**Kick-off: full-body lifting exoskeleton**

We are to develop a powered lifting exoskeleton, worn over working clothes. The buyer is an integrator who equips one customer's parts store and assembly hall, where crates and castings are moved by hand between racks no truck can enter. He fits each suit to its wearer, mounts the customer's tools and services it on site. We expect 30 suits a year. It is a premium product: safety and weight come before cost, but cost still counts.

What it must do:

- Carry 18 kg on each arm, anywhere within reach, including at shoulder height at least 500 mm ahead of the hips. The load and the suit's weight go to the floor, not into the wearer. The wearer steers and keeps the balance.
- Work overhead, with the upper arm raised 160 degrees from hanging.
- Pick up from low shelves: hips bend 95 degrees and the wearer's knees 90.
- Pass a 750 mm gangway with the upper arms hanging. At elbow and knee, nothing may stand more than 70 mm outside the limb's centreline, because it would catch on the racks.
- Weigh no more than 45 kg with its battery.
- Work 90 minutes on a battery that is changed without tools.
- Keep holding its load if power fails. The wearer and a helper must each be able to stop it, and no single fault may defeat a stop.

What it must fit:

- Wearers around 1,800 mm tall, whose hip and knee joints lie 973 and 478 mm above the floor. Leg length must adjust over at least 40 mm, in steps of 20 mm or less.
- The customer's tools, which centre in a 32 mm hole and take four M4 screws on a 44 mm circle. Some loads hang on hooks with 10 mm shanks.

It works indoors, in dust and with the usual knocks. Processes and suppliers are open.

## Design

**What 18 kg does to each joint**

With the arm straight and level, the tool face is 0.80 m from the shoulder axis: 18 × 9.81 × 0.80 = 141 N m. The arm itself, an estimated 4.8 kg at 0.36 m, adds 17. The shoulder must hold about 158 N m. With the arm swung out and the wrist turned until the grip lies in line with it, the lever grows to 0.86 m and the torque to about 170.

At the elbow the lever is 0.435 m. That gives 77 N m, or about 81 with the forearm's own weight. With the wrist turned the lever is 0.46 m and the torque about 85.

At the hips, the tools are 0.59 m ahead: 36 × 9.81 × 0.59 / 2 = 104 N m each. The back frame and battery sit behind the hips and take off roughly 11, and the arms' own weight adds 7. That leaves about 100, or 110 at the longest reach.

In a squat with 90 degrees at the knee, each leg carries about 36 kg of suit and load, some 0.2 m behind the knee. That is about 70 N m.

**A load path round the wearer**

The load runs from grip to arm, into a back frame, then through hips and legs to plates under the shoes. Each arm has five axes and each leg six, so the suit follows the body. Only shoulder flexion, elbow, hip flexion and knee are driven. Motors on the others would add mass where the wearer's own movement is enough.

The back frame is two 25 × 50 × 2 box tubes in 6061, plugged onto a milled waist bar. Through a screw hole the section modulus is about 3,000 mm³, so 170 N m gives 57 MPa.

**Shoulder drives behind the back**

A drive outside each shoulder is the obvious layout. The drive is 138 mm long and the arm's plane is 261 mm from the middle, so even starting in that plane the suit would be 798 mm wide. The gangway is 750. I put both drives behind the back, facing each other, and a yoke and a curved link reach forward and outward from them to the arm.

The motor gives 1.5 N m and a size 32 strain wave set reduces it 160 to 1. At about 74 % efficiency that is 178 N m, against the 170 at the longest reach. With a stack of 13 mm instead of 14 the motor would give 1.4 N m, and the drive's 165 would be 3 % short. A crossed-roller bearing, 70 × 100 × 13, takes all the tilting load in one row.

The hip uses the same layout one size smaller: 0.75 N m × 160 at 70 % gives 84 N m.

**Slim elbows and knees**

The hip's drive laid across an elbow, with its output face in the forearm's plane, would stand 116 mm out, against the allowed 70. Upper arm and thigh are long and hollow, so the motor lies along them and turns a 10 × 2 roller screw. One newton metre gives 2π × 1 / 0.002 × 0.8 = 2,500 N of thrust.

The elbow needs even torque in both directions, because overhead the load folds the forearm backward. A crank loses leverage towards its ends. Two slings of 3 mm rope on a pulley of 35 mm radius don't: 2,500 N × 35 mm = 88 N m throughout, less the sheaves' friction. One sling lifts and the other returns, and a single jack screw tightens both.

With both feet down, the knee needs most torque when folded, so there a crank suits. Its lever is 22 mm with the leg straight, 40 half-way and 31 in the squat, where it gives 76 N m for the 70. With the leg straight, a lip on the shank lands under the knee block and ends the travel. It doesn't carry the load: the ankle lies 119 mm behind the knee, so a leg's 350 N still bends it with up to 42 N m. There the drive gives 55, and the brake holds about 140. A crank set for 100 N m in the squat would have a lever of only 13 mm here, and give 33.

**Joints that only follow**

Shoulder abduction, hip abduction and hip rotation share one 20 mm hollow pin in flanged bushes, with dowels in arc grooves as stops. When the wearer stands on one leg, about 75 kg hangs 115 mm inboard of the hip's abduction axis: 85 N m, taken as 90. Three dowels at 19.5 mm radius share it, about 1,500 N each.

With the arm overhead, free abduction would let it topple sideways. An index plunger locks it at -5, 20 or 45 degrees.

The upper arm's swivel is set for the wearer, then clamped by four M6 screws. A plate under its journal carries the arm while the clamp is slack.

The ankle stands beside the heel, clear of the shoe. It has two crossed pins, with polyurethane plugs as springs.

**Grip and handle kept apart**

The load hangs on an open frame of 5 mm sheet. The hand holds a separate post on a force sensor, so the controller reads the hand and not the crate. Each post has an enabling switch.

**Holding on without power**

Every driven joint has a power-off brake on its motor shaft. Through the gearing, the shoulder's 2 N m becomes 320 N m and the hip's 1.3 becomes 208. A stop, a blown main fuse or a flat battery closes all eight. The wearer has a stop button on each flank and the helper one on the back, each wired in two channels. Energy from lowering goes into a resistor.

**Making thirty a year**

No mould or die pays back at 30 suits. Most structural pieces are milled, turned or sawn: 7075 in the arm and hip links, the rotor shafts and the shank rods, 6061 in housings, steel in the knee's links and the pins. Foot and back plates, handle brackets and grip frames are laser-cut 5052, bent where needed. Covers and thigh cuffs are sintered PA12, which allows closed, curved shells without tooling. Motors, gear sets, roller screws, bearings, brakes and buckles are bought.

**Cables**

Eight like servo boards drive the motors: four on the back, two in each thigh. One sleeve loops over each curved link into the arm. An 8 mm loom runs down to each thigh, clipped on both sides of the hip with a loop between, so the hip can fold. Shank and forearm cables run inside the tubes.

**Assembly and service**

The drives are built and tested on the bench. The back frame is joined next; legs and arms then hang on it by their pivot pins and circlips. Harness, boards, back cover and battery follow. Finally the sensors are zeroed and the suit is proof-loaded.

The thigh slides in its channel to three positions 15 mm apart. The shank rod has three cross holes 7.5 mm apart. The battery slides in from behind against a plunger latch.

**Check against the brief**

- *18 kg an arm:* not shown at the elbow. With the load centred in the tool face, 88 N m less friction stand against 85 at worst, and a centre more than about 15 mm further ahead overloads it. It needs a stronger motor, sized to the tools' centres, which the buyer has to give. Open at the shoulder's longest reach too: 1.5 × 160 × 0.74 = 178 against 170 needs the bench to confirm the 74 %, or a longer motor stack. Met at the straight knee with both feet down, 55 against up to 42. Missed for continuous holding at the hips, where full level reach asks 100 to 110 N m against 84 rated. With both feet down, this is allowed for seconds, or on the brakes. Missed too with the arm out to the side above or below shoulder height: nothing drives the abduction, and only its lock can hold it. The hips need the shoulders' drive, with side links and thigh channels reshaped round it: its housing is 124 mm across against 98, so the end stops, the channel's top and the boards below it have to be laid out anew. Whether three locked angles do at the side is for the buyer to say, once the lock's 5 mm pin has been proof-loaded there.
- *Load to the floor:* the weight goes there through legs and foot plates. But the ankles aren't driven, so at full reach 36 × 9.81 × (0.59 + 0.12) = 250 N m of tipping are left to the wearer. Whether he can balance that, or the ankles need drives, has to be worked out.
- *Reach ahead of the hips:* met, 590 mm.
- *Overhead:* the angle is met, 180 degrees; safe use is missed. The wearer must set the abduction lock first, and nothing checks that it is set. A switch on the plunger must stop the shoulder drive at level until the pin is home. Its place beside the knob and its lead across the shoulder have to be worked out.
- *Hip and knee bend:* met, 110 and 103 degrees. The knee axis runs from 17 to 120, and 17 is the wearer's straight leg.
- *Gangway:* met, about 640 mm. Elbow 60 mm and thigh 47 mm outside the centreline.
- *Joint heights and leg length:* met, 973 and 478 mm, with 45 mm of adjustment in steps of 15 and 7.5.
- *Mass:* estimated at 35 kg; a piece-by-piece sum comes nearer 40. Both are under 45, to be confirmed by weighing. Larger hip drives add about 2.5 to each.
- *90 minutes:* to be tested. 324 Wh allows 216 W on average, and the open brakes take 88 of it. The change without tools is met.
- *Holding without power, stops and single faults:* provided for by wiring and brakes, to be tested by proof load and by inserting faults. Missed where a brake itself fails: each driven joint has only one, and would drop its load. A second hold must be found, within the mass and the battery's 216 W.
- *Tools and hooks:* met, with a 32 mm hole, four M4 threads on a 44 mm circle, and 11 mm holes for the 10 mm shanks.
- *Dust and knocks:* not shown. The servo boards lie behind open vents and the knee's screw behind open slots; filters, coated boards and wipers are still to be designed, and the covers knock-tested.
- *Cost:* not costed.

Other weak spots: in a step one leg carries everything, and its nearly straight knee may need some 85 N m. That is more than the 55 it is rated for there, but less than its peak, 4,700 N × 22 mm = about 100, and than the 140 of its brake. The squat's 76 N m leave little over the 70, and beyond 90 degrees they fall to 52 at the end of the travel. That, and the motor's heat in steps that ask more than 55, must be tested. Leaning forward 45 degrees with the arms stretched out would ask over 200 N m of each hip, beyond its drive's peak, so low loads must be lifted close to the body. A step at full level reach asks as much of one hip. With the shoulders' drive the peak is 400, but the rated 178 still can't hold the lean for long; the buyer must be asked whether seconds will do there. The tool face lies 82 mm beside the wrist pin, so a heavy load turns the grip when the forearm isn't level; such loads belong on the hook holes. As that can wrench the hand, the wrist pin needs a lock. Beside the bush's flange the fork's ears have only 6 mm left, so the joint has to be drawn larger for it. The fork that tensions the slings is highly stressed when holding overhead, so the controller limits the elbow's peak torque in that direction to 100 N m. If it broke, the load would fall, so it must be of quenched and tempered alloy steel, not 7075.

Not yet in the model below, and next to do:

1. Before release: hip drives with their side links and thigh channels, plunger switches, wrist locks, steel forks, elbow motors, balance at full reach, second holds, dust protection.
2. With the buyer: side loads, tool centres, leaning reach.

design.py (build123d, millimetres) builds the pieces and their assembly, and ends with product, the parts list, where each made piece names the folder of its shop programs. Its other words: bodies: what moves as one, the first standing still; joins: how the copies of a body hold; joints: a tree, each at 0 in the pose drawn; stops: copies that meet at the end of a range; loops: pins that close a linkage; couples: gears, screws, belts and cables; cables: drawn only; order: each copy with the way it comes from, and how far; show: about six seconds of the product at work; bends: pressed aside as the other moves; yearly: how many are made in a year; spec: the ratings, loads, sizes and flows of such a product; drives: what moves each axis; tools: tool points with their payload; balances: it walks, flies, swims or balances. Part 1 of 6:

FILE: design.py
"""Full-body lifting exoskeleton: two five-axis arms, a back frame and two six-axis legs.

Limbs are drawn for the wearer's left side: x outward, y rearward, z up. The right side is their mirror image.
"""

import math
from contextlib import contextmanager
from functools import partial
from types import SimpleNamespace

from build123d import *


# ---------------------------------------------------------------- axes and links
SHOULDER_Y, SHOULDER_Z = 208, 1485  # flexion axis, behind the back
ABDUCTION_X, ARM_Y = 175, 124  # abduction pin, and the plane of the curved link
LINK_OUT, LINK_DROP = 86, 109  # from that pin to the top of the upper arm
UPPER_ARM = 279
CARRY_ANGLE = 24  # of the elbow axis, off square to the upper arm
ELBOW_OUT, ELBOW_DROP = 15, 45  # from the upper arm's tip to the middle of the elbow
FOREARM, TUBE_X = 305, 1
HIP_Z, THIGH, SHANK = 973, 495, 408
LEG_X, ROD_X = 207, -13  # middle of the thigh; the shank rod stands inboard of it
SWAY_X = 115  # hip abduction axis
TWIST_X, TWIST_Y = 176, 105  # hip rotation axis
KNEE_BEND = 17  # the ankle joint lies beside the heel, so the shank leans when the wearer stands straight
ANKLE_DROP = 25  # from the flexion pin to the roll pin
FOOT_X = 109
KNEE_Z = HIP_Z - THIGH
ANKLE_Y, ANKLE_Z = SHANK * math.sin(math.radians(KNEE_BEND)), KNEE_Z - SHANK * math.cos(math.radians(KNEE_BEND))
ROLL_Z = ANKLE_Z - ANKLE_DROP

# Degrees from the hanging arm and the upright thigh; the knee ends where the wearer's leg is straight
RANGE = {"shoulder": (-50, 180), "abduction": (-10, 147), "swivel": (-30, 30), "elbow": (0, 120), "wrist": (-30, 30),
         "hip abduction": (-5, 30), "hip rotation": (-20, 20), "hip": (-20, 110), "knee": (KNEE_BEND, 120), "ankle": (-35, 20), "ankle roll": (-15, 15)}
POSE = {"left": {"shoulder": -15, "abduction": 10, "swivel": -3, "elbow": 76, "wrist": -14, "knee": KNEE_BEND},
        "right": {"shoulder": 0, "abduction": 19, "swivel": -19, "elbow": 59, "wrist": -17, "knee": KNEE_BEND}}
PAYLOAD = 18  # kg an arm

# ---------------------------------------------------------------- screws and fits
PITCH = {2: 0.4, 2.5: 0.45, 3: 0.5, 4: 0.7, 5: 0.8, 6: 1, 8: 1.25}
CLEARANCE = {2: 2.4, 2.5: 2.9, 3: 3.4, 4: 4.5, 5: 5.5, 6: 6.6, 8: 9}
COUNTERBORE = {3: 6.5, 4: 7.5, 5: 10, 6: 10.5}
COUNTERSUNK = 2.24  # ISO 10642: head over thread
LEAD_IN, LIGHT_PRESS, PRESS, HARD_PRESS, RUN, SLIP = 0.4, 0.01, 0.02, 0.05, 0.04, 0.1
EDGE_BREAK = 0.3  # cut edges that a hand meets are broken so far, or tumbled
RAW_PLAY = 0.2  # to the unmachined faces of tubes and sections
NIP = 0.3  # left open under a retainer, so that its screws bear on the bearing's ring
CORNER, WIDE_CORNER = 5.5, 6.5  # inside corners, for cutters of 10 and 12
UP, DOWN, OUT, IN, BACK, FRONT = (0, 0, 1), (0, 0, -1), (1, 0, 0), (-1, 0, 0), (0, 1, 0), (0, -1, 0)

# ---------------------------------------------------------------- geared drives
ROLLER_W, SEAL_W, OUTPUT_BOSS, RING_PILOT = 13, 4, 5, 3
HUB_LIP = 4  # the output's screws draw it onto the bearing's inner ring
FRONT_BEARING, REAR_BEARING = (17, 26, 5), (12, 21, 5)  # 6803 and 6801
ROD_D, ROD_BORE, ROD_HEAD, ROD_SUNK = 3, 4, 6, 8
BRAKE, FLAT_BRAKE, BRAKE_ROOM = (48, 20), (56, 15), 8  # across and high; from the shaft's end to the brake's top
LUG_T, LUG_L = 8.5, 24  # the end stops on a gear housing


def gear_sizes(**sizes):
    """A strain wave cup set with its crossed roller bearing and frameless motor. z = 0 is the circular spline's seat, the motor lies above; clock turns its leads to where the cables come."""
    g = SimpleNamespace(**sizes)
    g.bearing_z = -g.cup - 1 - HUB_LIP - ROLLER_W
    g.face = g.bearing_z + 1
    g.land = g.bearing[0] + 8  # where the seal runs
    g.wall = g.hub_top + 0.3
    g.front_z = g.wall + 1
    g.deck = g.front_z + FRONT_BEARING[2]
    g.stack_z = g.deck + 1 + g.coil
    g.can_top = g.stack_z + g.stack + g.coil + 2.5
    g.rear_z = g.can_top - REAR_BEARING[2]
    g.cap_top = g.can_top + g.cap
    g.sensor_z = g.cap_top + g.brake[1]
    return g


HIP = gear_sizes(name="Hip", ratio=160, ring=85, ring_w=10, ring_pcd=75, m=4, teeth=63.5, cup=21.8, boss=40, boss_t=5.3, boss_bore=20, boss_pcd=30, boss_m=(6, 16), hub=25, hub_top=15.2,
                 shaft=11, key=(4, 10, 2.5), clip=10.5, bearing=(50, 80), case=98, case_pcd=91.5, retainer_pcd=89, out_pcd=39, out_count=8,
                 stator=70, stack=10, coil=5, gap=51, rotor=40, can=83, can_pcd=76.5, waist=0, cap=3.5, brake=FLAT_BRAKE, tail=8, clock=0)
SHOULDER = gear_sizes(name="Shoulder", ratio=160, ring=110, ring_w=14, ring_pcd=100, m=5, teeth=81.3, cup=23.8, boss=52, boss_t=6.8, boss_bore=26, boss_pcd=40, boss_m=(8, 20), hub=31, hub_top=20.2,
                      shaft=14, key=(5, 12, 3), clip=13.4, bearing=(70, 100), case=124, case_pcd=117, retainer_pcd=112, out_pcd=58, out_count=12,
                      stator=85, stack=14, coil=5.5, gap=63, rotor=51, can=98, can_pcd=91.5, waist=4, cap=8, brake=BRAKE, tail=8, clock=60)
HIP_FACE_X, SHOULDER_FACE_X, LINK_T = 178, 136, 10  # link sides of the output bearings, and the links that are screwed to them
NECK_BLEND, NECK_Y = 25, (47, 67)  # the side hip link flares into its boss from so far behind the axis, outside and inside
HIP_TONGUE, HIP_TONGUE_HOLES, COVER_SCREW = 105, (68, 93), (18, 80)  # below the axis
CLIP, CLIP_WALL, CLIP_W, CLIP_SCREW = 5, 1.2, 8, (9, HIP_TONGUE - 4)  # holds the hip motor's cable on that tongue
LOOM = 8  # the cables of an arm or a leg in their sleeve
SHOULDER_TONGUE, SHOULDER_TONGUE_HOLES, STEP = 150, (90, 105, 120, 135), 15  # STEP: length adjustment

# ---------------------------------------------------------------- angle sensors
CAP_D, CAP_H, CAP_PCD, CAP_SPIGOT, CAP_SINK = 50, 8, 40, 28, 3.5
SENSOR_D, SENSOR_Z, SENSOR_HOLES, BOARD_T = 22.5, 1.8, 8.5, 1.6
MAGNET_D, MAGNET_H = 6, 2.5

# ---------------------------------------------------------------- screw drives of knees and elbows
WAY_X, WAY_Y = 21, 23.9  # half sizes of the channel that guides the crosshead
BLOCK, BLOCK_H, BLOCK_FOOT, BULKHEAD, TIE = 48, 20, 5.5, 5, 20.5
BLOCK_SCREW_Z, BLOCK_BACK_Z, BLOCK_PIN, BLOCK_PIN_AT = 14, 4.5, (6, 12), (10.5, 11)
THRUST_BEARING, THRUST_Z = (10, 26, 8), 3  # 7000A
SCREW_D, SCREW_LEAD, SCREW_END, SCREW_SEAT, SCREW_TAIL = 10, 2, -107, 8, 6
LINE_MOTOR = SimpleNamespace(stator=50, stack=33, coil=4, gap=35, rotor=26, stack_z=29, can=53.6, floor=4.5, can_top=68, cap_top=72, key=(2, 10, 1.2))
CROSSHEAD_X, CROSSHEAD_Y, CROSSHEAD_LOW, NUT_SEAT = 12, 16, -6, 8
NUT_D, NUT_L, NUT_FLANGE, NUT_HOLES = 24, 31, 5, (8, 12.8)
TRUNNION, SLIPPER_X, SLIPPER_L = 8, 16.5, 24
CRANK, CRANK_ANGLE, KNEE_LINK, KNEE_LINK_T, KNEE_LINK_X = 38, 53, 86, 4, 12.3  # the crank points straight back at that bend of the knee

# ---------------------------------------------------------------- the elbow's two slings
ROPE, ROPE_R, ROPE_X, ROPE_GROOVE = 3, 35, -19, 6.6
LIFT_Y, RETURN_Y, EYE_SLOT, EYE_PIN = 8, 14.5, (16, 3.6), (6, 14)  # where the slings leave the saddle, behind the screw
SADDLE_Y, SADDLE_LOW, SADDLE_PINS, SADDLE_SLIPPER = 20, -5, (15, 1.5), (-6, 29)
SADDLE_BORE = SCREW_D + 0.8  # leaves a wall between the screw and the lifting sling's eye
SADDLE_START = -113.8  # the saddle's place with the arm straight
SHEAVE_R, SHEAVE_RIM, SHEAVE_W, SHEAVE_BUSH = 12, 14, 9, (10, 12, 8)
SHEAVE_PIN_L, SHEAVE_SPACER, SHEAVE_ROOM, SHEAVE_FLOOR = 40, (10.2, 12, 5), 23, 12
TENSIONER_W, TENSIONER_T, TENSIONER_TOP, TAKE_UP, TOP_SHEAVE_Z = 18, 10, 30, 5, -17.5
SLEEVE_COLLAR, SLEEVE_SUNK, SLEEVE_L = (14, 2.5), 1.5, 9.5

# ---------------------------------------------------------------- plain pivots
PIVOT, PIVOT_HUB, PIVOT_BARREL, PIVOT_R = 20, 24, 36, 27
BIG_BUSH, SMALL_BUSH = (20, 23, 11.5, 30, 1.5), (10, 12, 9, 18, 1)  # bore, seat, length, flange, its thickness
PIVOT_GAP = BIG_BUSH[4] + SLIP
PIVOT_CLIP = PIVOT_HUB + PIVOT_BARREL + 2 * PIVOT_GAP
DOWEL, DOWEL_L, DOWEL_R, DOWEL_SUNK, GROOVE = 8, 24, 19.5, 15, 8
SWAY_STOPS = (66, 0, -66)  # degrees round the hip's abduction pin
BUFFER_ARC = 32  # degrees between the centres of a buffer's ends
BUFFER_START = math.degrees(2 * math.asin(DOWEL / 2 / DOWEL_R))
PIN, KNUCKLE, FORK = 10, 22, 20  # wrist and ankle: pin, width of the tongue, half width of the fork
FORK_GAP = KNUCKLE / 2 + SMALL_BUSH[4] + SLIP
NOSE = 11  # from a pin to the flat that ends its travel

# ---------------------------------------------------------------- arm
LINK_W, LINK_BEND = 22, 78
ARM_W, ARM_HEAD_W, ARM_BACK, ARM_FLOOR, ARM_ROUND = 56, 78, 31, 28.7, 10
SWIVEL, SWIVEL_L, SWIVEL_BLEND = 34, 28, 8  # the curved link's journal
SWIVEL_CAP_X, SWIVEL_SLIT, SWIVEL_SCREWS, SWIVEL_SINK = 30.5, 1, ((23.5, -9.5), (23.5, -21.5)), 12  # the clamp round it
SWIVEL_PLATE_T, SWIVEL_LEVER, SWIVEL_PLATE_SCREW = 3, 19, 9
LOCK_AT, LOCK_STEPS, LOCK_PIN, LOCK_THREAD = (21, 115), (-5, 20, 45), 5, 8  # a plunger locks the abduction at these angles for work overhead
ARM_DRIVE_Z, ARM_SLOT_Z, ARM_SLOT_X = -129, -250, 16
ARM_CABLE_Y = (SWIVEL + LOOM) / 2 + 0.3
ARM_COVER_END, ARM_COVER_H, ARM_COVER_INSET, ARM_EAR = -124, 10, 5, (7, 6)
ARM_LID_T, ARM_BOSS, ARM_BOSS_H, ARM_BOSSES = 3.5, 26, 2.5, (-153, -201, -249)
ARM_COVER_SCREWS, ARM_LID_SCREWS = ((34.5, -22), (26, -119)), ((24.5, -139), (24.5, -185), (24.5, -231))  # the middle pair
BRACKET_SCREW_Z, GUARD_SCREWS, GUARD_WALL, GUARD_FOOT = -262, ((18.5, -165), (18.5, -232)), 1.6, 2.5
EARS_W, EARS_H, EARS_D, EARS_R = 49, 6, 18, 2.2  # two ears hang the elbow bracket's front in the housing's side walls, under the lid
EARS_Y, EARS_Z = EARS_D - WAY_Y, ARM_SLOT_Z - EARS_H / 2
DRUM, DRUM_X, BRIDGE_Z, DRUM_PLUG = 82, (13, 38), 41, (27, 165)
ELBOW_BEARING, ELBOW_BEARING_X = (25, 47, 12), (15, 27)  # 7005A, back to back
ELBOW_RING, ELBOW_RING_PCD, ELBOW_CAP_X = 68, 56, 51
PULLEY, PULLEY_X, PULLEY_PCD, ELBOW_SEAT = 80, (-25, -10), 46, 30
ANCHOR_R, ANCHOR_ANGLE, ANCHOR_L = 31.5, 330, 45  # one dowel through pulley and hub takes both slings, and its far end is the elbow's stop
HUB_D, HUB_X, COLLAR, COLLAR_Z = 80, (-10, 12), 46, (-52, -62)
TUBE, TUBE_WALL, PLUG, PLUG_SCREWS, WRIST_COLLAR = 34, 2.5, 36, (10, 26), (20, 26)
TUBE_L = FOREARM + COLLAR_Z[1] - WRIST_COLLAR[1]
TUBE_SEAT, TUBE_CABLE = 30, PLUG + 14
LID_GROMMET, LEG_GROMMET, LID_CABLES = (4, 7), (8, 11), ((8, -30), (-6, -62))  # bore and hole

# ---------------------------------------------------------------- grip; the origin is the wrist, -z is forward and -y is up
BOX_X, BOX_TOP, BOX_BOTTOM, BOX_FRONT, WRIST_NOSE = 24, -22, 31, -75, 14
GRIP_W, GRIP_H, GRIP_WALL, GRIP_FRONT, GRIP_MID, GRIP_EAR, GRIP_HOLE, TOOL_PCD, GRIP_BEND = 116, 66, 5, -130, 5, -42, 32, 44, 6.5
FORCE_D, FORCE_H, FORCE_Z, FORCE_HOLES = 28, 12, -38, 8
FORCE_SLEEVE = (3.2, 5.5, 9)  # bore, hole and length
GRIP_SCREWS, HOOK_HOLE, HOOK_HOLES = ((12, -67), (15, -24)), 11, (14, -97)  # a hook in the outer wall hangs nearly in line with the wrist
BOX_LID_SCREWS = ((-19.5, -34), (-19.5, -56))
HANDLE_T, HANDLE_BEND, HANDLE_TOP, HANDLE_BOTTOM, HANDLE_W, HANDLE_AT, SWITCH_UP = 5, 6.5, -72, 46, 24, (-90, -80), 80
HANDLE_X = -BOX_X - FORCE_H
POST_L = HANDLE_BOTTOM - HANDLE_TOP - 2 * HANDLE_T

# ---------------------------------------------------------------- leg
CHANNEL_W, CHANNEL_D, CHANNEL_WALL = 62, 58, 4
CHANNEL_TOP, CHANNEL_STEP, CHANNEL_END, COVER_TOP, COVER_SLOT_Z = -58, -341, -407, -54, -250  # below the hip
MEMBER = CHANNEL_W / 2 - CHANNEL_WALL  # half width of the white member
SIDE_COVER_H, COVER_WALL = 20, 2.5
KNEE_DRIVE_Z, MEMBER_TOP, MEMBER_SCREWS, MEMBER_SCREW_Y = 162, 182, (132, 147), 12  # above the knee
THIGH_LID_Z, THIGH_LID_T, THIGH_LID_SCREWS, THIGH_LID_SLOT = 50, 3, ((24, 58), (24, 139)), 84
KNEE_X, KNEE_R, KNEE_FRONT, KNEE_TOP = 29, 31, -35, 32
KNEE_BEARING = (15, 28, 7)  # 6902
SOCKET_Y, SOCKET_LIP, SOCKET_WAIST, SOCKET_END, CLAMP_X, CLAMP_SCREWS = 13, -42, -74, -134, 3, (-105, -123)
KNEE_STOP, KNEE_STOP_T, LINK_ROOM = (-27, -8), 9, (-3.5, -49)  # the face that meets the knee block
SHANK_COVER_SCREWS = ((18, -54), (-21, -54))
ROD, ROD_WALL, ROD_TOP, ROD_CABLE = 18, 2.5, -76, 45
ROD_SEAT, ROD_SCREW_Z = ROD + SLIP, -97  # a cross screw sets the shank's length in half steps
BELL, BELL_NECK, BELL_TOP, BELL_SEAT, BELL_PIN = 42, 26, 62, 34, 50  # above the ankle
ROD_L = SHANK + ROD_TOP - BELL_SEAT
PLUNGER_D, PLUNGER_L = 12, 16
PLUNGER_SEAT, PLUNGER_ROOM, PLUNGER_SQUEEZE = 3, 15, 0.4  # an ankle spring is held by its foot, and bulges in a wider bore
PLUNGER_FLOOR = NOSE + PLUNGER_L - PLUNGER_SQUEEZE  # from the pin
SOLE_T, PLATE_T, PLATE_BEND, TAB_X = 5, 3, 3, 55
FOOT_Z = SOLE_T + PLATE_T
ROCKER_W, ROCKER_SCREWS, HEEL_PLATE_SCREWS = 32, (-60, -42, 142, 158), ((100, 42), (148, 26))
TOE_STEP, ROCKER_FLUTE = (-34, 16), (70, 9)
TOE_TAB, HEEL_TAB = (-18, 14, 44), (68, 126, 78)  # from, to, top
TOE_RIVET, ANKLE_RIVET, HEEL_RIVET = (-2, 30), (84, 54), (116, 67)
RIVET_HOLE = 4.1
HEEL_RIVET_DROPS = (0, -9)  # two a side, so that the cup can't swing
TOE_LEAN, ANKLE_LEAN, BINDING_T, RATCHET_BASE, HEEL_CUP_T, STRAP_TAIL = 38, 44, 4, 2, 2, 10
RATCHET_RIVETS, PAWL, LADDER_W, LADDER_PITCH, ARCH = (0, -9), 22, 18, 3, 44  # along the strap; ARCH: its radius over the shoe
SOLE_SENSORS, SOLE_SOCKET, INSOLE_T = ((0, 125), (-20, -45), (22, -35)), (60, 150), 3
CUFF_TOP, CUFF_LOW, CUFF_T, CUFF_STRAP_Z, CUFF_SCREWS = 695, 560, 3, 622, ((186, 602), (202, 602), (186, 660), (202, 660))
CUFF_BAND, CUFF_BAND_H, CUFF_SINK, CUFF_BAR = 9, 90, 1.3, (12, 50, 4)  # the shell is this thick under its pad; the bar clamps the strap's tail
CUFF_KEEPER, CUFF_BACK, CUFF_BUCKLE_X = (14, 23), 88, 97  # along the shell; behind the thigh

# ---------------------------------------------------------------- back frame
SPINE_X, SPINE_Y, SPINE_W, SPINE_D, SPINE_WALL, SPINE_Z = 105, 175, 25, 50, 2, (1016, 1402)
PLATE_Y, BACK_T = SPINE_Y - SPINE_D / 2, 3
WAIST_Y, WAIST_TOP, WAIST_SCREWS = PLATE_Y + SPINE_WALL + RAW_PLAY, 1066, (1027, 1055)
SWAY_Z = HIP_Z + 7
SPINE_SCREWS = (*WAIST_SCREWS, *(SHOULDER_Z - h for h in SHOULDER_TONGUE_HOLES[1::2]))
BATTERY, BATTERY_Z = (184, 80, 82), 1107  # it slides in from behind, between the spine tubes
BATTERY_PAD, BATTERY_PAD_X, BATTERY_SQUEEZE = (8, 40, 10), 78, 0.5
BATTERY_SOCKET, BATTERY_SOCKET_AT, SOCKET_SCREW = (36, 14, 18), (0, BATTERY_Z + 29), 13
BLADE, BLADE_PITCH = (1, 8, 10), 7
TRAY_W, TRAY_D, TRAY_T, TRAY_FLANGE, TRAY_RIVETS, LATCH_AT = 80, 72, 3, 24, (10, 30), 58
MAIN_BOARD, MAIN_Z, SERVO_BOARD, SERVO_AT, THIGH_SERVO_Z, BOARD_EDGE = (160, 120), 1220, (48, 86), (52, 1344), -165, 4
LOW_STANDOFF, HIGH_STANDOFF, STANDOFF_HOLE = 10, 20, 4.2
BOX_W, BOX_D, BOX_Z, BOX_LUG = 180, 84, (BATTERY_Z + BATTERY[2] / 2 + 0.5, 1414), (50, 9, 5)
BOX_SLOT = 1.6  # between the centres of the slot in the cover's top lug, which takes up the scatter of the print's length
SERVO_PLUGS = {"supply": (0, -43), "motor": (0, 43), "sensor": (-20.5, 0), "brake": (20.5, 0), "foot": (20.5, -14)}
MAIN_FUSE, MAIN_POST = (-52, -30), (0, 22)  # the post stands among the plugs in the middle
MAIN_PLUGS = {"shoulder": (18, 44), "elbow": (33, 44), "hip": (48, 44), "knee": (63, 44), "side stop": (73, 12), "stop": (0, 55), "dump": (0, 44), "battery": (-62, -47), "switch": (-32, -51), "charge": (22, -51)}
STOP_AT, SWITCH_AT, SOCKET_AT = (0, 1322), (-42, 1235), (42, 1235)
STOP_BOX, STOP_BOX_AT, STOP_BOX_SCREW = (36, 44, 34), (141, 1174), (24, -14)  # the wearer's stop buttons, on the back plate's wings
DUMP, DUMP_AT, DUMP_SCREW = (16, 50, 16), (0, 1368), (10.7, 20)  # the resistor that takes the energy of lowering

# ---------------------------------------------------------------- harness
WEBBING_T, PAD_T, BELT_W, STRAP_W = 2, 5, 50, 25
BELT_Z, BELT_X, BELT_FRONT, BELT_RIVETS = 1102, 181, -150, (-13, 13)
HARNESS_TOP, CHEST_Y, CHEST_Z, STRAP_END, STRAP_X = 1594, -44, 1482, 1392, 148
SHOULDER_RIVETS, WING_RIVET = ((35, 1470), (35, 1492)), (STRAP_X, 1172)
BELT_RIVET_X = 62
KEEPERS = (48, 72)  # on the belt and the chest strap, from the middle
BUCKLES = {50: SimpleNamespace(w=57, h=10, length=78, socket=51, slot=4.6, bar=5, wall=1.8, mouth=9),
           25: SimpleNamespace(w=31, h=8, length=49, socket=31, slot=3.5, bar=3.2, wall=1.4, mouth=6)}


# ================================================================ drawing aids
HANGING, STANDING = (Align.CENTER, Align.CENTER, Align.MAX), (Align.CENTER, Align.CENTER, Align.MIN)
TURNED_OVER = Rot(0, 180, 0)


def side_at(x):
    """Sketch plane in y and z; it extrudes outward."""
    return Plane.YZ.offset(x)


def back_at(y):
    """Sketch plane in x and z; it extrudes forward."""
    return Plane.XZ.offset(-y)


def top_at(z):
    return Plane.XY.offset(z)


def polar(r, angle):
    return r * math.cos(math.radians(angle)), r * math.sin(math.radians(angle))


def at(way, *points):
    """Places whose z axis points along way."""
    return [Plane(p, x_dir=BACK if way[0] else OUT, z_dir=way).location for p in points]


def circle_of(count, pcd, z, way=UP, start=90):
    return at(way, *[(*polar(pcd / 2, start + 360 * k / count), z) for k in range(count)])


def moved(frame, places):
    return [frame * place for place in places]


def lifted(places, height):
    return [place * Pos(0, 0, height) for place in places]


def both(points):
    """Each point and its twin at minus its first coordinate."""
    return [(sign * p[0], *p[1:]) for p in points for sign in (1, -1)]


def symmetric(*half):
    return [*half, *[(-p[0], *p[1:]) for p in reversed(half)]]


def reach(half_width, angle, nose=NOSE):
    """How far from its pin the corner of a flat nose reaches at that angle."""
    return half_width * math.sin(math.radians(angle)) + nose * math.cos(math.radians(angle))


def course(corners, closed=False):
    """Straights and arcs through corners (x, y) or (x, y, radius): each run has a start, a heading, a length and a curvature."""
    points, runs = [Vector(*c[:2]) for c in corners], []
    legs = [b - a for a, b in zip(points, points[1:] + points[:closed])]
    headings = [math.atan2(leg.Y, leg.X) for leg in legs]
    turns = [(headings[k % len(legs)] - headings[k - 1] + math.pi) % math.tau - math.pi for k in range(len(points))]
    cuts = [c[2] * math.tan(abs(turn) / 2) if len(c) > 2 else 0 for c, turn in zip(corners, turns)]
    for k, leg in enumerate(legs):
        n = (k + 1) % len(points)
        if (length := leg.length - cuts[k] - cuts[n]) > 1e-6:
            runs.append((points[k] + leg.normalized() * cuts[k], headings[k], length, 0))
        if cuts[n] > 1e-6:
            runs.append((points[n] - leg.normalized() * cuts[n], headings[k], abs(turns[n]) * corners[n][2], math.copysign(1 / corners[n][2], turns[n])))
    return runs


def along(run, s, aside=0):
    """The point s along a run and so far to its left."""
    start, heading, _, bend = run
    left = lambda a: Vector(-math.sin(a), math.cos(a))
    point = start + (left(heading) - left(heading + bend * s)) / bend if bend else start + Vector(math.cos(heading), math.sin(heading)) * s
    return point + left(heading + bend * s) * aside


def stretch(runs, start, end=math.inf):
    """The part of some runs between two lengths along them."""
    part = []
    for run in runs:
        low, high = max(start, 0), min(end, run[2])
        if high - low > 1e-6:
            part.append((along(run, low), run[1] + run[3] * low, high - low, run[3]))
        start, end = start - run[2], end - run[2]
    return part


def edges_of(runs, aside=0):
    return [Edge.make_three_point_arc(*(along(r, r[2] * f, aside) for f in (0, 0.5, 1))) if r[3] else Edge.make_line(along(r, 0, aside), along(r, r[2], aside)) for r in runs]


def facing_up(face):
    return face if face.normal_at().Z > 0 else -face


class Outline(BaseSketchObject):
    """A polygon whose corners (x, y, radius) are rounded."""

    def __init__(self, *corners, mode=Mode.ADD):
        super().__init__(facing_up(Face(Wire(edges_of(course(corners, closed=True))))), mode=mode)


def belt_normal(a, b):
    """The angle at which a belt's straight run from circle a to circle b faces outward."""
    return math.degrees(math.atan2(b[1] - a[1], b[0] - a[0]) - math.acos((a[2] - b[2]) / math.dist(a[:2], b[:2])))


class Wrap(BaseSketchObject):
    """The outline of a belt laid anticlockwise round circles (x, y, radius); a negative radius presses it in."""

    def __init__(self, *circles, mode=Mode.ADD):
        pairs, edges = list(zip(circles, circles[1:] + circles[:1])), []
        normals = [belt_normal(a, b) for a, b in pairs]
        on = lambda c, angle: Vector(*c[:2]) + Vector(*polar(c[2], angle))
        for k, (a, b) in enumerate(pairs):
            sweep = (normals[k] - normals[k - 1]) % 360 - 360 * (a[2] < 0)
            if a[2]:
                edges.append(Edge.make_three_point_arc(*(on(a, normals[k - 1] + sweep * f) for f in (0, 0.5, 1))))
            edges.append(Edge.make_line(on(a, normals[k]), on(b, normals[k])))
        super().__init__(facing_up(Face(Wire(edges))), mode=mode)


class Span(BaseSketchObject):
    """A rectangle between two pairs of coordinates."""

    def __init__(self, u0, u1, v0, v1, radius=0, mode=Mode.ADD):
        super().__init__(facing_up(Face(Wire(edges_of(course([(u0, v0, radius), (u1, v0, radius), (u1, v1, radius), (u0, v1, radius)], closed=True))))), mode=mode)


class Ribbon(BaseSketchObject):
    """The edge view of a strip, from near to far on the left of its runs."""

    def __init__(self, runs, near, far, mode=Mode.ADD):
        ends = [Edge.make_line(along(run, s, near), along(run, s, far)) for run, s in ((runs[0], 0), (runs[-1], runs[-1][2]))]
        super().__init__(facing_up(Face(Wire([*edges_of(runs, near), ends[1], *edges_of(runs, far), ends[0]]))), mode=mode)


def half_section(*corners):
    """The sketch that a turned piece is revolved from: corners (diameter, z) or (diameter, z, chamfer)."""
    points, line = [Vector(c[0] / 2, c[1]) for c in corners], []
    for k, c in enumerate(corners):
        line += [points[k] + (points[n % len(points)] - points[k]).normalized() * c[2] for n in (k - 1, k + 1)] if len(c) > 2 else [points[k]]
    return Face(Wire.make_polygon([(p.X, 0, p.Y) for p in line]))


def drill(d, depth, places):
    with Locations(*places):
        Cylinder(d / 2, depth, align=HANGING, mode=Mode.SUBTRACT)


def countersink(d, across, places):
    with Locations(*places):
        Cone(d / 2, across / 2, (across - d) / 2, align=HANGING, mode=Mode.SUBTRACT)


def bore(d, depth, places):
    """A fitted hole with a lead-in."""
    drill(d, depth, places)
    countersink(d, d + 2 * LEAD_IN, places)


def through_bore(d, length, place):
    bore(d, length, [place])
    countersink(d, d + 2 * LEAD_IN, [place * Pos(0, 0, -length) * TURNED_OVER])


def tap(m, depth, places):
    """A blind thread; its core hole runs on for three pitches."""
    drill(round(m - PITCH[m], 2), depth + 3 * PITCH[m], places)
    drill(m, depth, places)


def screw_holes(m, depth, places, counterbore=0, countersunk=False):
    drill(CLEARANCE[m], depth, places)
    if counterbore:
        drill(COUNTERBORE[m], counterbore, places)
    if countersunk:
        countersink(CLEARANCE[m], COUNTERSUNK * m + 0.06, places)


def arc_groove(plane, start, end, radius=DOWEL_R):
    """The way of a stop dowel, sunk below plane between two angles."""
    with BuildSketch(plane) as groove:
        SlotArc(Edge.make_circle(radius, start_angle=start, end_angle=end), DOWEL + 2 * SLIP)
    extrude(groove.sketch, amount=-GROOVE, mode=Mode.SUBTRACT)


def on_circle(sketch, radius, centre=(0, 0)):
    """The corners where straight edges run into a circle."""
    straight = [v for e in sketch.edges().filter_by(GeomType.LINE) for v in e.vertices()]
    return [v for v in sketch.vertices() if abs(math.dist((v.X, v.Y), centre) - radius) < 1e-4 and any(v.is_same(s) for s in straight)]


def other_hand(part):
    with BuildPart() as twin:
        add(part)
        mirror(about=Plane.YZ, mode=Mode.REPLACE)
    return twin.part


# ================================================================ geared drives of shoulders and hips
def ring_screws(g, z):
    return circle_of(8, g.ring_pcd, z)


def boss_screws(g, z):
    return circle_of(8, g.boss_pcd, z)


def output_screws(g, z):
    return circle_of(g.out_count, g.out_pcd, z, DOWN, start=180 / g.out_count)


def retainer_screws(g, z):
    return circle_of(8, g.retainer_pcd, z, DOWN, start=22.5)


def case_screws(g, z):
    return circle_of(6, g.case_pcd, z, start=0)


def can_screws(g, z):
    return circle_of(4, g.can_pcd, z, start=45)


def cap_screws(z):
    return circle_of(3, CAP_PCD, z)


HIP_DRIVE = Plane((HIP_FACE_X - HIP.bearing_z, 0, 0), x_dir=BACK, z_dir=OUT).location  # on the hip axis
SHOULDER_DRIVE = Plane((SHOULDER_FACE_X + SHOULDER.bearing_z, 0, 0), x_dir=FRONT, z_dir=IN).location  # on the shoulder axis
HIP_TONGUE_Z = HIP.face / 2 + 1
TWIST_Z = SWAY_Z - PIVOT_BARREL / 2 - PIVOT_GAP  # top of the side link's boss
BOSS_TOP, BOSS_LOW = TWIST_Z - HIP_Z, TWIST_Z - HIP_Z - PIVOT_HUB
SIDE_LINK = [(0, 0, HIP.land / 2 + 2), (56, BOSS_LOW + 10, 20), (TWIST_Y - 22, BOSS_LOW - 10, -10), (TWIST_Y + PIVOT_R + 1, BOSS_LOW, 0), (TWIST_Y + PIVOT_R + 1, BOSS_TOP, 0), (TWIST_Y - PIVOT_R - 5, BOSS_TOP + 8, -8)]
SIDE_LINK_X = HIP_FACE_X - OUTPUT_BOSS
SIDE_LINK_PLAN = [(SIDE_LINK_X + NECK_BLEND, NECK_Y[0], -NECK_BLEND), (TWIST_X, TWIST_Y, PIVOT_R), (SIDE_LINK_X - LINK_T - NECK_BLEND, NECK_Y[1], -NECK_BLEND),
                  (SIDE_LINK_X - LINK_T, -HIP.land, 0), (SIDE_LINK_X, -HIP.land, 0)]
PLUG_X, PLUG_Y = SPINE_W / 2 - SPINE_WALL - RAW_PLAY, SPINE_D / 2 - SPINE_WALL - RAW_PLAY  # half sizes of what goes into a spine tube
LUG_ROOT = SHOULDER_DRIVE.position.X - SPINE_X - PLUG_X - SHOULDER.face  # as far as the shoulder housing's tongue


def gear_seats(g):
    bore(g.ring, RING_PILOT, at(UP, (0, 0, RING_PILOT)))
    drill(sum(g.bearing) / 2 + 3, -g.face, at(UP, (0, 0, 0)))
    bore(g.bearing[1], ROLLER_W - 1, at(DOWN, (0, 0, g.face)))
    tap(g.m, 2 * g.m + 4, ring_screws(g, 0))
    tap(3, 8, case_screws(g, RING_PILOT))
    tap(3, 8, retainer_screws(g, g.face))
    drill(2 * g.m - 1, g.cup - 2, circle_of(8, g.ring_pcd + 1, 0, start=22.5))  # lightening


def stop_lugs(g, half_width, normals):
    """Two lugs reach past the retainer, and the output link's straight edges land flat on them. half_width and normals place those edges."""
    rim = g.case / 2 + LUG_T
    front = math.degrees(math.acos(half_width / rim))
    back = front - math.degrees(LUG_L / rim)
    ends = [(Rot(0, 0, normal + end), side) for end, normal, side in zip(RANGE[g.name.lower()], normals, (1, -1))]
    with BuildSketch(top_at(g.face)) as roots:
        for turn, side in ends:
            with Locations(turn):
                Outline((0, 0), polar(g.case, side * front), polar(g.case, side * back))
        Circle(rim, mode=Mode.INTERSECT)
        Circle(g.case / 2)
        fillet(on_circle(roots, g.case / 2), WIDE_CORNER)
    extrude(roots.sketch, amount=LUG_ROOT)
    with BuildSketch(top_at(g.face)) as tips:
        for turn, side in ends:
            with Locations(turn):
                Outline((half_width, side * half_width * math.tan(math.radians(back))), (half_width, side * g.case), polar(g.case, side * back))
        Circle(rim, mode=Mode.INTERSECT)
        Circle(g.case / 2 + 0.5, mode=Mode.SUBTRACT)
    extrude(tips.sketch, amount=-OUTPUT_BOSS - LINK_T)


def make_left_hip_gear_housing():
    g, half = HIP, MEMBER - RAW_PLAY
    with BuildPart() as housing:
        with BuildSketch(top_at(g.face)):
            Circle(g.case / 2)
        extrude(amount=RING_PILOT - g.face)
        with BuildSketch(top_at(g.face)) as plan:  # the tongue that goes into the thigh's channel
            Circle(g.case / 2)
            Span(-half, half, -HIP_TONGUE, 0, 3)
            fillet(on_circle(plan, g.case / 2), 6.5)
            Span(-10, 10, 8 - HIP_TONGUE, -g.case / 2 - LUG_T - 3, 6.5, mode=Mode.SUBTRACT)
        extrude(amount=-g.face)
        with BuildSketch(top_at(g.face)):  # lightening, and room for the channel's web
            Span(-MEMBER, MEMBER, -HIP_TONGUE, CHANNEL_TOP + 0.5)
        extrude(amount=10, mode=Mode.SUBTRACT)
        stop_lugs(g, SIDE_LINK[0][2], (belt_normal(*SIDE_LINK[:2]), belt_normal(SIDE_LINK[-1], SIDE_LINK[0])))
        gear_seats(g)
        for way in (OUT, IN):
            tap(6, 11, at(way, *[(way[0] * half, -h, HIP_TONGUE_Z) for h in HIP_TONGUE_HOLES]))
        tap(4, 12, at(UP, *both([(COVER_SCREW[0], -COVER_SCREW[1], 0)])))
        tap(3, 7, at(UP, *both([(CLIP_SCREW[0], -CLIP_SCREW[1], 0)])))
    return housing.part


def make_right_hip_gear_housing():
    return other_hand(make_left_hip_gear_housing())


def make_left_shoulder_gear_housing():
    g, ahead, mid = SHOULDER, SHOULDER_Y - SPINE_Y, SHOULDER_DRIVE.position.X - SPINE_X
    with BuildPart() as housing:
        with BuildSketch(top_at(g.face)):
            Circle(g.case / 2)
        extrude(amount=RING_PILOT - g.face)
        with BuildSketch(top_at(mid - PLUG_X)) as plan:  # the tongue that goes into the spine tube
            Circle(g.case / 2)
            Span(ahead - PLUG_Y, ahead + PLUG_Y, -SHOULDER_TONGUE, 0, 3)
            fillet(on_circle(plan, g.case / 2), 6.5)
            Span(ahead - 7, ahead + 7, 8 - SHOULDER_TONGUE, -g.case / 2 - 8, 6.5, mode=Mode.SUBTRACT)
        extrude(amount=2 * PLUG_X)
        stop_lugs(g, PIVOT_R, (-90, 90))
        gear_seats(g)
        for way in (OUT, IN):
            tap(6, 10, at(way, *[(ahead + way[0] * PLUG_Y, -h, mid) for h in SHOULDER_TONGUE_HOLES]))
    return housing.part


def make_right_shoulder_gear_housing():
    return other_hand(make_left_shoulder_gear_housing())


def retainer(g):
    low, seal = g.bearing_z - OUTPUT_BOSS + 0.5, g.land + 2 * SEAL_W
    with BuildPart() as ring:
        revolve(half_section((seal, low, LEAD_IN), (g.case, low, 0.5), (g.case, g.face - NIP, 0.3), (g.bearing[1] + SLIP, g.face - NIP, 0.3), (g.bearing[1] + SLIP, g.bearing_z), (seal, g.bearing_z)), Axis.Z)
        screw_holes(3, g.face - low, retainer_screws(g, low), countersunk=True)
    return ring.part


def output_hub(g):
    top, end, seat = -g.cup, g.bearing_z + 2, g.bearing_z + ROLLER_W
    with BuildPart() as hub:
        revolve(half_section((0, end), (g.bearing[0], end, LEAD_IN), (g.bearing[0], seat), (g.land, seat), (g.land, top - 1, 0.3), (g.boss, top - 1), (g.boss, top),
                             (g.boss_bore - RUN, top), (g.boss_bore - RUN, top + 3, LEAD_IN), (0, top + 3)), Axis.Z)
        drill(g.boss_m[0], top - end, boss_screws(g, top))
        tap(5, 9.3, output_screws(g, end))
        bore(ROD_D - PRESS, top + 3 - end, at(UP, (0, 0, top + 3)))
    return hub.part


def motor_housing(g):
    rim, seat = g.stator - 4, FRONT_BEARING[1] - LIGHT_PRESS
    waist = [(g.can, g.wall + 4), (g.can - 2 * g.waist, g.wall + 4), (g.can - 2 * g.waist, g.can_top - 11), (g.can, g.can_top - 11)] if g.waist else []
    with BuildPart() as housing:
        revolve(half_section((g.ring + RUN, RING_PILOT, LEAD_IN), (g.case, RING_PILOT, 0.3), (g.case, g.wall + 2.5, 0.5), (g.can, g.wall + 2.5), *waist, (g.can, g.can_top, 0.3), (g.stator + 0.05, g.can_top, LEAD_IN),
                             (g.stator + 0.05, g.stack_z), (rim, g.stack_z), (rim, g.deck), (seat, g.deck, LEAD_IN), (seat, g.front_z), (seat - 3, g.front_z), (seat - 3, g.wall), (g.ring + RUN, g.wall)), Axis.Z)
        screw_holes(3, g.wall, case_screws(g, g.wall + 2.5))
        tap(3, 8, can_screws(g, g.can_top))
        with BuildSketch(top_at(g.can_top)):  # way out for the motor's cable
            Span(-3.5, 3.5, -g.can, 0)
        extrude(amount=-7.5, mode=Mode.SUBTRACT)
    return housing.part


def end_cap(g):
    seat, low, pilot = REAR_BEARING[1] - LIGHT_PRESS, g.can_top - 1.5, g.stator - RUN
    with BuildPart() as cap:
        revolve(half_section((seat, g.rear_z, LEAD_IN), (CAP_PCD + 7, g.rear_z, 0.5), (CAP_PCD + 7, low), (pilot, low, LEAD_IN), (pilot, g.can_top), (g.can, g.can_top), (g.can, g.can_top + 3, 0.5),
                             (CAP_D + 12, g.can_top + 3), (CAP_D + 6, g.cap_top), (CAP_SPIGOT + SLIP, g.cap_top, 0.3), (CAP_SPIGOT + SLIP, g.cap_top - 1.5), (seat - 3, g.cap_top - 1.5), (seat - 3, g.can_top), (seat, g.can_top)), Axis.Z)
        screw_holes(3, 3, can_screws(g, g.can_top + 3))
        drill(3, g.cap_top - g.rear_z, cap_screws(g.cap_top))
    return cap.part


def key_seat(key, d, z):
    """Where a parallel key lies in a shaft, with its z axis pointing out of the keyway."""
    return Plane((0, d / 2 - key[2], z), x_dir=OUT, z_dir=BACK)


def keyway(key, d, z):
    with BuildSketch(key_seat(key, d, z)) as slot:
        SlotOverall(key[1], key[0], rotation=90)
    extrude(slot.sketch, amount=key[0], mode=Mode.SUBTRACT)


def rotor_shaft(g):
    hub, drum, top, front, rear = g.shaft - PRESS, g.rotor - 0.03, g.stack_z + g.stack, FRONT_BEARING[0] + LIGHT_PRESS, REAR_BEARING[0] + LIGHT_PRESS
    end = g.sensor_z - BRAKE_ROOM
    tail = [(rear, g.cap_top - 2, 0.3), (g.tail - PRESS, g.cap_top - 2), (g.tail - PRESS, end, LEAD_IN)]
    with BuildPart() as shaft:
        revolve(half_section((ROD_BORE, -3), (hub, -3, LEAD_IN), (hub, -1.1), (g.clip, -1.1), (g.clip, 0), (hub, 0), (hub, g.hub_top), (front, g.hub_top, LEAD_IN), (front, g.deck), (front + 2.5, g.deck),
                             (front + 2.5, g.stack_z - 1.5), (g.rotor + 3, g.stack_z - 1.5), (g.rotor + 3, g.stack_z), (drum, g.stack_z), (drum, top, LEAD_IN), (rear + 2.5, top), (rear + 2.5, g.rear_z), (rear, g.rear_z),
                             *tail, (ROD_BORE, end)), Axis.Z)
        keyway(g.key, g.shaft, g.hub_top / 2)
        with BuildSketch(top_at(end)):  # the flat that drives the brake disc
            Span(-g.tail, g.tail, g.tail / 2 - 0.5, g.tail)
        extrude(amount=g.cap_top - end, mode=Mode.SUBTRACT)
    return shaft.part


def sensor_rod(g):
    """Carries the output's angle through the rotor shaft to the magnet."""
    with BuildPart() as rod:
        with BuildSketch(top_at(3 - g.cup - ROD_SUNK)):
            Circle(ROD_D / 2)
        extrude(amount=g.sensor_z - 1 - MAGNET_H + g.cup - 3 + ROD_SUNK)
    return rod.part


def make_magnet_cup():
    seat = MAGNET_D + 0.05
    with BuildPart() as cup:
        revolve(half_section((ROD_D + 0.05, -ROD_HEAD), (MAGNET_D + 2, -ROD_HEAD, 0.3), (MAGNET_D + 2, 0), (seat, 0), (seat, -MAGNET_H), (ROD_D + 0.05, -MAGNET_H)), Axis.Z)
    return cup.part


def make_hip_retainer():
    return retainer(HIP)


def make_shoulder_retainer():
    return retainer(SHOULDER)


def make_hip_output_hub():
    return output_hub(HIP)


def make_shoulder_output_hub():
    return output_hub(SHOULDER)


def make_hip_motor_housing():
    return motor_housing(HIP)


def make_shoulder_motor_housing():
    return motor_housing(SHOULDER)


def make_hip_end_cap():
    return end_cap(HIP)


def make_shoulder_end_cap():
    return end_cap(SHOULDER)


def make_hip_rotor_shaft():
    return rotor_shaft(HIP)


def make_shoulder_rotor_shaft():
    return rotor_shaft(SHOULDER)


def make_hip_sensor_rod():
    return sensor_rod(HIP)


def make_shoulder_sensor_rod():
    return sensor_rod(SHOULDER)


def output_seat(g, drive):
    """A link's boss: it centres in the output bearing, clamps its inner ring and carries the seal."""
    outside, end = g.bearing_z - OUTPUT_BOSS, g.bearing_z + 2 - NIP
    add(drive * Solid.revolve(half_section((0, outside), (g.land, outside), (g.land, g.bearing_z), (g.bearing[0] - RUN, g.bearing_z), (g.bearing[0] - RUN, end), (0, end)), 360, Axis.Z))
    screw_holes(5, LINK_T + OUTPUT_BOSS + 2, moved(drive, output_screws(g, outside - LINK_T)), counterbore=OUTPUT_BOSS)


# ================================================================ angle sensors
def sensor_screws(z):
    return at(DOWN, *both([(SENSOR_HOLES, 0, z)]))


SENSOR_SEAT = SENSOR_Z + BOARD_T


def make_sensor_cap_blank():
    room, spigot = SENSOR_D + 1.5, CAP_SPIGOT - RUN
    with BuildPart() as blank:
        revolve(half_section((room, -1), (spigot, -1, 0.3), (spigot, 0), (CAP_D, 0), (CAP_D, CAP_H, 1), (0, CAP_H), (0, SENSOR_SEAT), (room, SENSOR_SEAT)), Axis.Z)
    return blank.part


def make_sensor_cap():
    with BuildPart() as cap:
        add(make_sensor_cap_blank())
        with BuildSketch(top_at(CAP_H - 1.2)):  # room for the plug and its cable
            Span(-5.5, 5.5, -11, 10, 2.5)
            Span(-2.5, 2.5, -CAP_D, 0)
        extrude(amount=-CAP_H, mode=Mode.SUBTRACT)
        screw_holes(3, CAP_H, cap_screws(CAP_H), counterbore=CAP_SINK)
        drill(2, CAP_H - SENSOR_SEAT, sensor_screws(SENSOR_SEAT))
    return cap.part


def make_sensor_board():
    with BuildPart() as board:
        Cylinder(SENSOR_D / 2, BOARD_T, align=STANDING)
        drill(2.2, BOARD_T, sensor_screws(0))
    return board.part


def make_bearing_cap():
    spigot = CAP_SPIGOT - RUN
    with BuildPart() as cap:
        revolve(half_section((0, 0), (spigot - 4, 0), (spigot - 4, -1), (spigot, -1, 0.3), (spigot, 0), (CAP_D, 0), (CAP_D, 3, 1), (0, 3)), Axis.Z)
        screw_holes(3, 3, cap_screws(3), countersunk=True)
    return cap.part


# ================================================================ screw drives of knees and elbows
def tie_screws(z):
    return at(UP, *both([(TIE, TIE, z), (TIE, -TIE, z)]))


def nut_screws(z):
    return at(UP, *both([(NUT_HOLES[0], NUT_HOLES[1], z), (NUT_HOLES[0], -NUT_HOLES[1], z)]))


def block_pins(x):
    """Four dowels pass the knee screw's thrust from its block into the thigh."""
    return [place for way in (OUT, IN) for place in at(way, *[(way[0] * x, side * BLOCK_PIN_AT[0], BLOCK_PIN_AT[1]) for side in (1, -1)])]


def make_bearing_block():
    with BuildPart() as block:
        Box(BLOCK - 2 * BLOCK_FOOT - 1, 2 * WAY_Y, BLOCK_FOOT, align=STANDING)
        with BuildSketch(top_at(BLOCK_FOOT)):
            RectangleRounded(BLOCK, 2 * WAY_Y, 2)
        extrude(amount=BLOCK_H - BLOCK_FOOT)
        bore(THRUST_BEARING[1], BLOCK_H - THRUST_Z, at(UP, (0, 0, BLOCK_H)))
        drill(THRUST_BEARING[1] - 5, BLOCK_H, at(UP, (0, 0, BLOCK_H)))
        tap(3, 9, tie_screws(BLOCK_H))
        tap(4, 8.3, at(OUT, (BLOCK / 2, 0, BLOCK_SCREW_Z)) + at(IN, (-BLOCK / 2, 0, BLOCK_SCREW_Z)) + at(BACK, (0, WAY_Y, BLOCK_BACK_Z)))
        drill(BLOCK_PIN[0] - PRESS, BLOCK_PIN[1] - 2, block_pins(BLOCK / 2))
        drill(DOWEL - PRESS, DOWEL + 1, at(BACK, (0, WAY_Y, BLOCK_SCREW_Z)))
    return block.part


def make_motor_can():
    m, spigot, low = LINE_MOTOR, THRUST_BEARING[1] - RUN, BLOCK_H + NIP
    hole = THRUST_BEARING[1] - 5
    with BuildPart() as can:
        revolve(half_section((hole, BLOCK_H - 1), (spigot, BLOCK_H - 1, 0.3), (spigot, low), (m.can, low, 0.5), (m.can, m.can_top), (m.stator + 0.05, m.can_top, LEAD_IN), (m.stator + 0.05, m.stack_z),
                             (m.stator - 3, m.stack_z), (m.stator - 3, BLOCK_H + m.floor), (hole, BLOCK_H + m.floor)), Axis.Z)
        with BuildSketch(top_at(m.can_top)):  # the motor's cable leaves under the brake
            Span(-3.5, 3.5, -m.can, 0)
        extrude(amount=-3.5, mode=Mode.SUBTRACT)
    return can.part


def make_motor_cap():
    m = LINE_MOTOR
    with BuildPart() as cap:
        with BuildSketch(top_at(m.can_top)) as plan:
            Circle(m.can / 2)
            RectangleRounded(2 * TIE + 6.6, 2 * TIE + 6.6, 3.3)
            fillet(on_circle(plan, m.can / 2), 6.5)
        extrude(amount=m.cap_top - m.can_top)
        with Locations((0, 0, m.can_top)):
            Cylinder(m.stator / 2 - RUN / 2, 1.5, align=HANGING)
        screw_holes(3, m.cap_top - m.can_top, tie_screws(m.cap_top))
        drill(3, 5.5, cap_screws(m.cap_top))
        drill(12, 5.5, at(UP, (0, 0, m.cap_top)))
        with BuildSketch(top_at(m.cap_top)):  # way out for the motor's cable
            Span(-3.5, 3.5, -m.can, -15, 3.5)
        extrude(amount=-5.5, mode=Mode.SUBTRACT)
    return cap.part


KEYWAY_TOP = SCREW_SEAT / 2 + 0.9

def make_rotor_hub():
    m, low, journal = LINE_MOTOR, BLOCK_H - 1, SCREW_SEAT
    top, drum = m.stack_z + m.stack, m.rotor - 0.03
    with BuildPart() as hub:
        revolve(half_section((journal + PRESS, low, 0.3), (14, low), (14, low + 1), (15, low + 1.5), (15, m.stack_z - 1.5), (m.rotor + 3, m.stack_z - 1.5), (m.rotor + 3, m.stack_z), (drum, m.stack_z), (drum, top, LEAD_IN),
                             (journal + PRESS, top, 0.3)), Axis.Z)
        with BuildSketch(top_at(low)):
            Span(-m.key[0] / 2, m.key[0] / 2, 0, KEYWAY_TOP)
        extrude(amount=top - low, mode=Mode.SUBTRACT)
    return hub.part


def make_crosshead():
    with BuildPart() as head:
        with BuildSketch(top_at(CROSSHEAD_LOW)):
            RectangleRounded(2 * CROSSHEAD_X, 2 * CROSSHEAD_Y, 3)
        extrude(amount=NUT_SEAT - CROSSHEAD_LOW)
        Cylinder((TRUNNION - RUN) / 2, 2 * WAY_X - 1, rotation=(0, 90, 0))
        drill(SCREW_D + 1, NUT_SEAT - CROSSHEAD_LOW, at(UP, (0, 0, NUT_SEAT)))
        tap(3, 8, nut_screws(NUT_SEAT))
    return head.part


ACROSS = Rot(0, 0, 90)  # the elbow's nut lies so, to let the return sling pass


def make_rope_saddle():
    """Hangs under the elbow's nut. Both slings are looped over one pin: the lifting one leaves downward, the return one upward."""
    y, z = SADDLE_PINS
    with BuildPart() as saddle:
        with BuildSketch(top_at(SADDLE_LOW)):
            Rectangle(2 * SLIPPER_X, 2 * SADDLE_Y)
        extrude(amount=NUT_SEAT - SADDLE_LOW)
        with Locations((0, y, z), (0, -y, z)):
            Cylinder((TRUNNION - RUN) / 2, 2 * WAY_X - 1, rotation=(0, 90, 0))
        with BuildSketch(top_at(SADDLE_LOW)):
            with Locations((0, LIFT_Y), (0, RETURN_Y)):
                SlotOverall(*EYE_SLOT)
            Span(-SADDLE_BORE / 2, SADDLE_BORE / 2, -SADDLE_Y + 5, SADDLE_BORE / 2, SADDLE_BORE / 2)
        extrude(amount=NUT_SEAT - SADDLE_LOW, mode=Mode.SUBTRACT)
        tap(3, 8, moved(ACROSS, nut_screws(NUT_SEAT)))
        drill(EYE_PIN[0] - PRESS, SADDLE_Y, at(BACK, (0, SADDLE_Y, z)))
    return saddle.part


def slipper(low, high, holes):
    thick = WAY_X - SLIP - SLIPPER_X
    with BuildPart() as plate:
        with BuildSketch():
            Span(SLIP - WAY_Y, WAY_Y - SLIP, low, high, 2)
        extrude(amount=thick)
        bore(TRUNNION - RUN - 0.08, thick, at(DOWN, *[(*hole, 0) for hole in holes]))
    return plate.part


def make_slipper():
    return slipper(-SLIPPER_L / 2, SLIPPER_L / 2, [(0, 0)])


def make_saddle_slipper():
    """Long, and on two trunnions, so that the slings' pull doesn't tilt the nut."""
    return slipper(*SADDLE_SLIPPER, both([SADDLE_PINS]))


def make_knee_link():
    """Straight: the crank keeps it well behind the knee shaft."""
    eye, seat = 7.5, TRUNNION + 2
    with BuildPart() as link:
        with BuildSketch():
            Wrap((0, 0, eye), (KNEE_LINK, 0, eye))
            with Locations((0, 0), (KNEE_LINK, 0)):
                Circle(seat / 2, mode=Mode.SUBTRACT)
        extrude(amount=KNEE_LINK_T / 2, both=True)
    return link.part


CRANK_CLIP = KNEE_LINK_X + KNEE_LINK_T + 0.2


def make_crank_pin():
    d, end = TRUNNION - RUN, CRANK_CLIP + 2.2
    half = [(d, CRANK_CLIP), (6, CRANK_CLIP), (6, CRANK_CLIP + 0.75), (d, CRANK_CLIP + 0.75), (d, end, LEAD_IN), (0, end)]
    with BuildPart() as pin:
        revolve(half_section(*half, *[(c[0], -c[1], *c[2:]) for c in reversed(half)]), Axis.Z)
    return pin.part


# ================================================================ pins and buffers
def make_pivot_pin():
    journal, seat, end = PIVOT - RUN, PIVOT + HARD_PRESS, -PIVOT_CLIP - 3.3
    with BuildPart() as pin:
        revolve(half_section((11, 3, 0.5), (PIVOT + 8, 3, 1), (PIVOT + 8, 0), (seat, 0), (seat, -PIVOT_HUB + 1), (journal, -PIVOT_HUB), (journal, -PIVOT_CLIP), (PIVOT - 1, -PIVOT_CLIP), (PIVOT - 1, -PIVOT_CLIP - 1.3),
                             (journal, -PIVOT_CLIP - 1.3), (journal, end, 0.5), (11, end, 0.5)), Axis.Z)
    return pin.part


PIN_CLIP = 2 * FORK + SLIP


def make_fork_pin():
    d = PIN - PRESS
    with BuildPart() as pin:
        revolve(half_section((0, 2.5), (PIN + 7, 2.5, 1), (PIN + 7, 0), (d, 0), (d, -PIN_CLIP), (8, -PIN_CLIP), (8, -PIN_CLIP - 1.05), (d, -PIN_CLIP - 1.05), (d, -PIN_CLIP - 3, 0.5), (0, -PIN_CLIP - 3)), Axis.Z)
    return pin.part


def make_hip_buffer():
    """Cut from microcellular polyurethane of 500 kg/m3, as bump stops are: it gives in its own cells, and needs no room to bulge."""
    with BuildPart() as buffer:
        with BuildSketch():
            SlotArc(Edge.make_circle(DOWEL_R, start_angle=90 - BUFFER_ARC / 2, end_angle=90 + BUFFER_ARC / 2), DOWEL)
        extrude(amount=GROOVE)
    return buffer.part


# ================================================================ arm
PIN_Y = ARM_Y - SHOULDER_Y
BARREL_Y = PIN_Y + PIVOT_HUB / 2 + PIVOT_GAP
LINK_DOWEL = polar(DOWEL_R, -sum(RANGE["abduction"]) / 2)
LOCK_SEATS = at(BACK, *[(ABDUCTION_X + polar(*LOCK_AT)[0], BARREL_Y + PIVOT_BARREL, side * polar(*LOCK_AT)[1]) for side in (1, -1)])  # one yoke serves both arms: the plunger takes the upper hole


def make_shoulder_yoke():
    g, inside, swing = SHOULDER, SHOULDER_FACE_X + OUTPUT_BOSS, (RANGE["abduction"][1] - RANGE["abduction"][0]) / 2
    with BuildPart() as yoke:
        with BuildSketch(side_at(inside)) as plate:
            Circle(g.land / 2)
            Span(BARREL_Y, 0, -PIVOT_R, PIVOT_R)
            fillet(on_circle(plate, g.land / 2), 8)
        extrude(amount=LINK_T)
        with BuildSketch(back_at(BARREL_Y + PIVOT_BARREL)):
            Outline((inside, -PIVOT_R), (ABDUCTION_X + PIVOT_R, -PIVOT_R, PIVOT_R), (ABDUCTION_X + PIVOT_R, PIVOT_R, PIVOT_R), (inside, PIVOT_R))
        extrude(amount=PIVOT_BARREL)
        output_seat(g, SHOULDER_DRIVE)
        drill(36, LINK_T + OUTPUT_BOSS - 1, at(OUT, (inside + LINK_T, 0, 0)))
        through_bore(BIG_BUSH[1], PIVOT_BARREL, *at(FRONT, (ABDUCTION_X, BARREL_Y, 0)))
        arc_groove(Plane((ABDUCTION_X, BARREL_Y, 0), x_dir=OUT, z_dir=FRONT), -swing, swing)
        drill(LOCK_THREAD, PIVOT_BARREL, LOCK_SEATS)
        screw_holes(LOCK_THREAD, PIVOT_BARREL - 2 * LOCK_THREAD, LOCK_SEATS)
    return yoke.part


JOURNAL_END = -LINK_DROP - SWIVEL_L - SLIP


def swivel_plate_screws():
    return at(DOWN, *both([(SWIVEL_PLATE_SCREW, 0, 0)]))
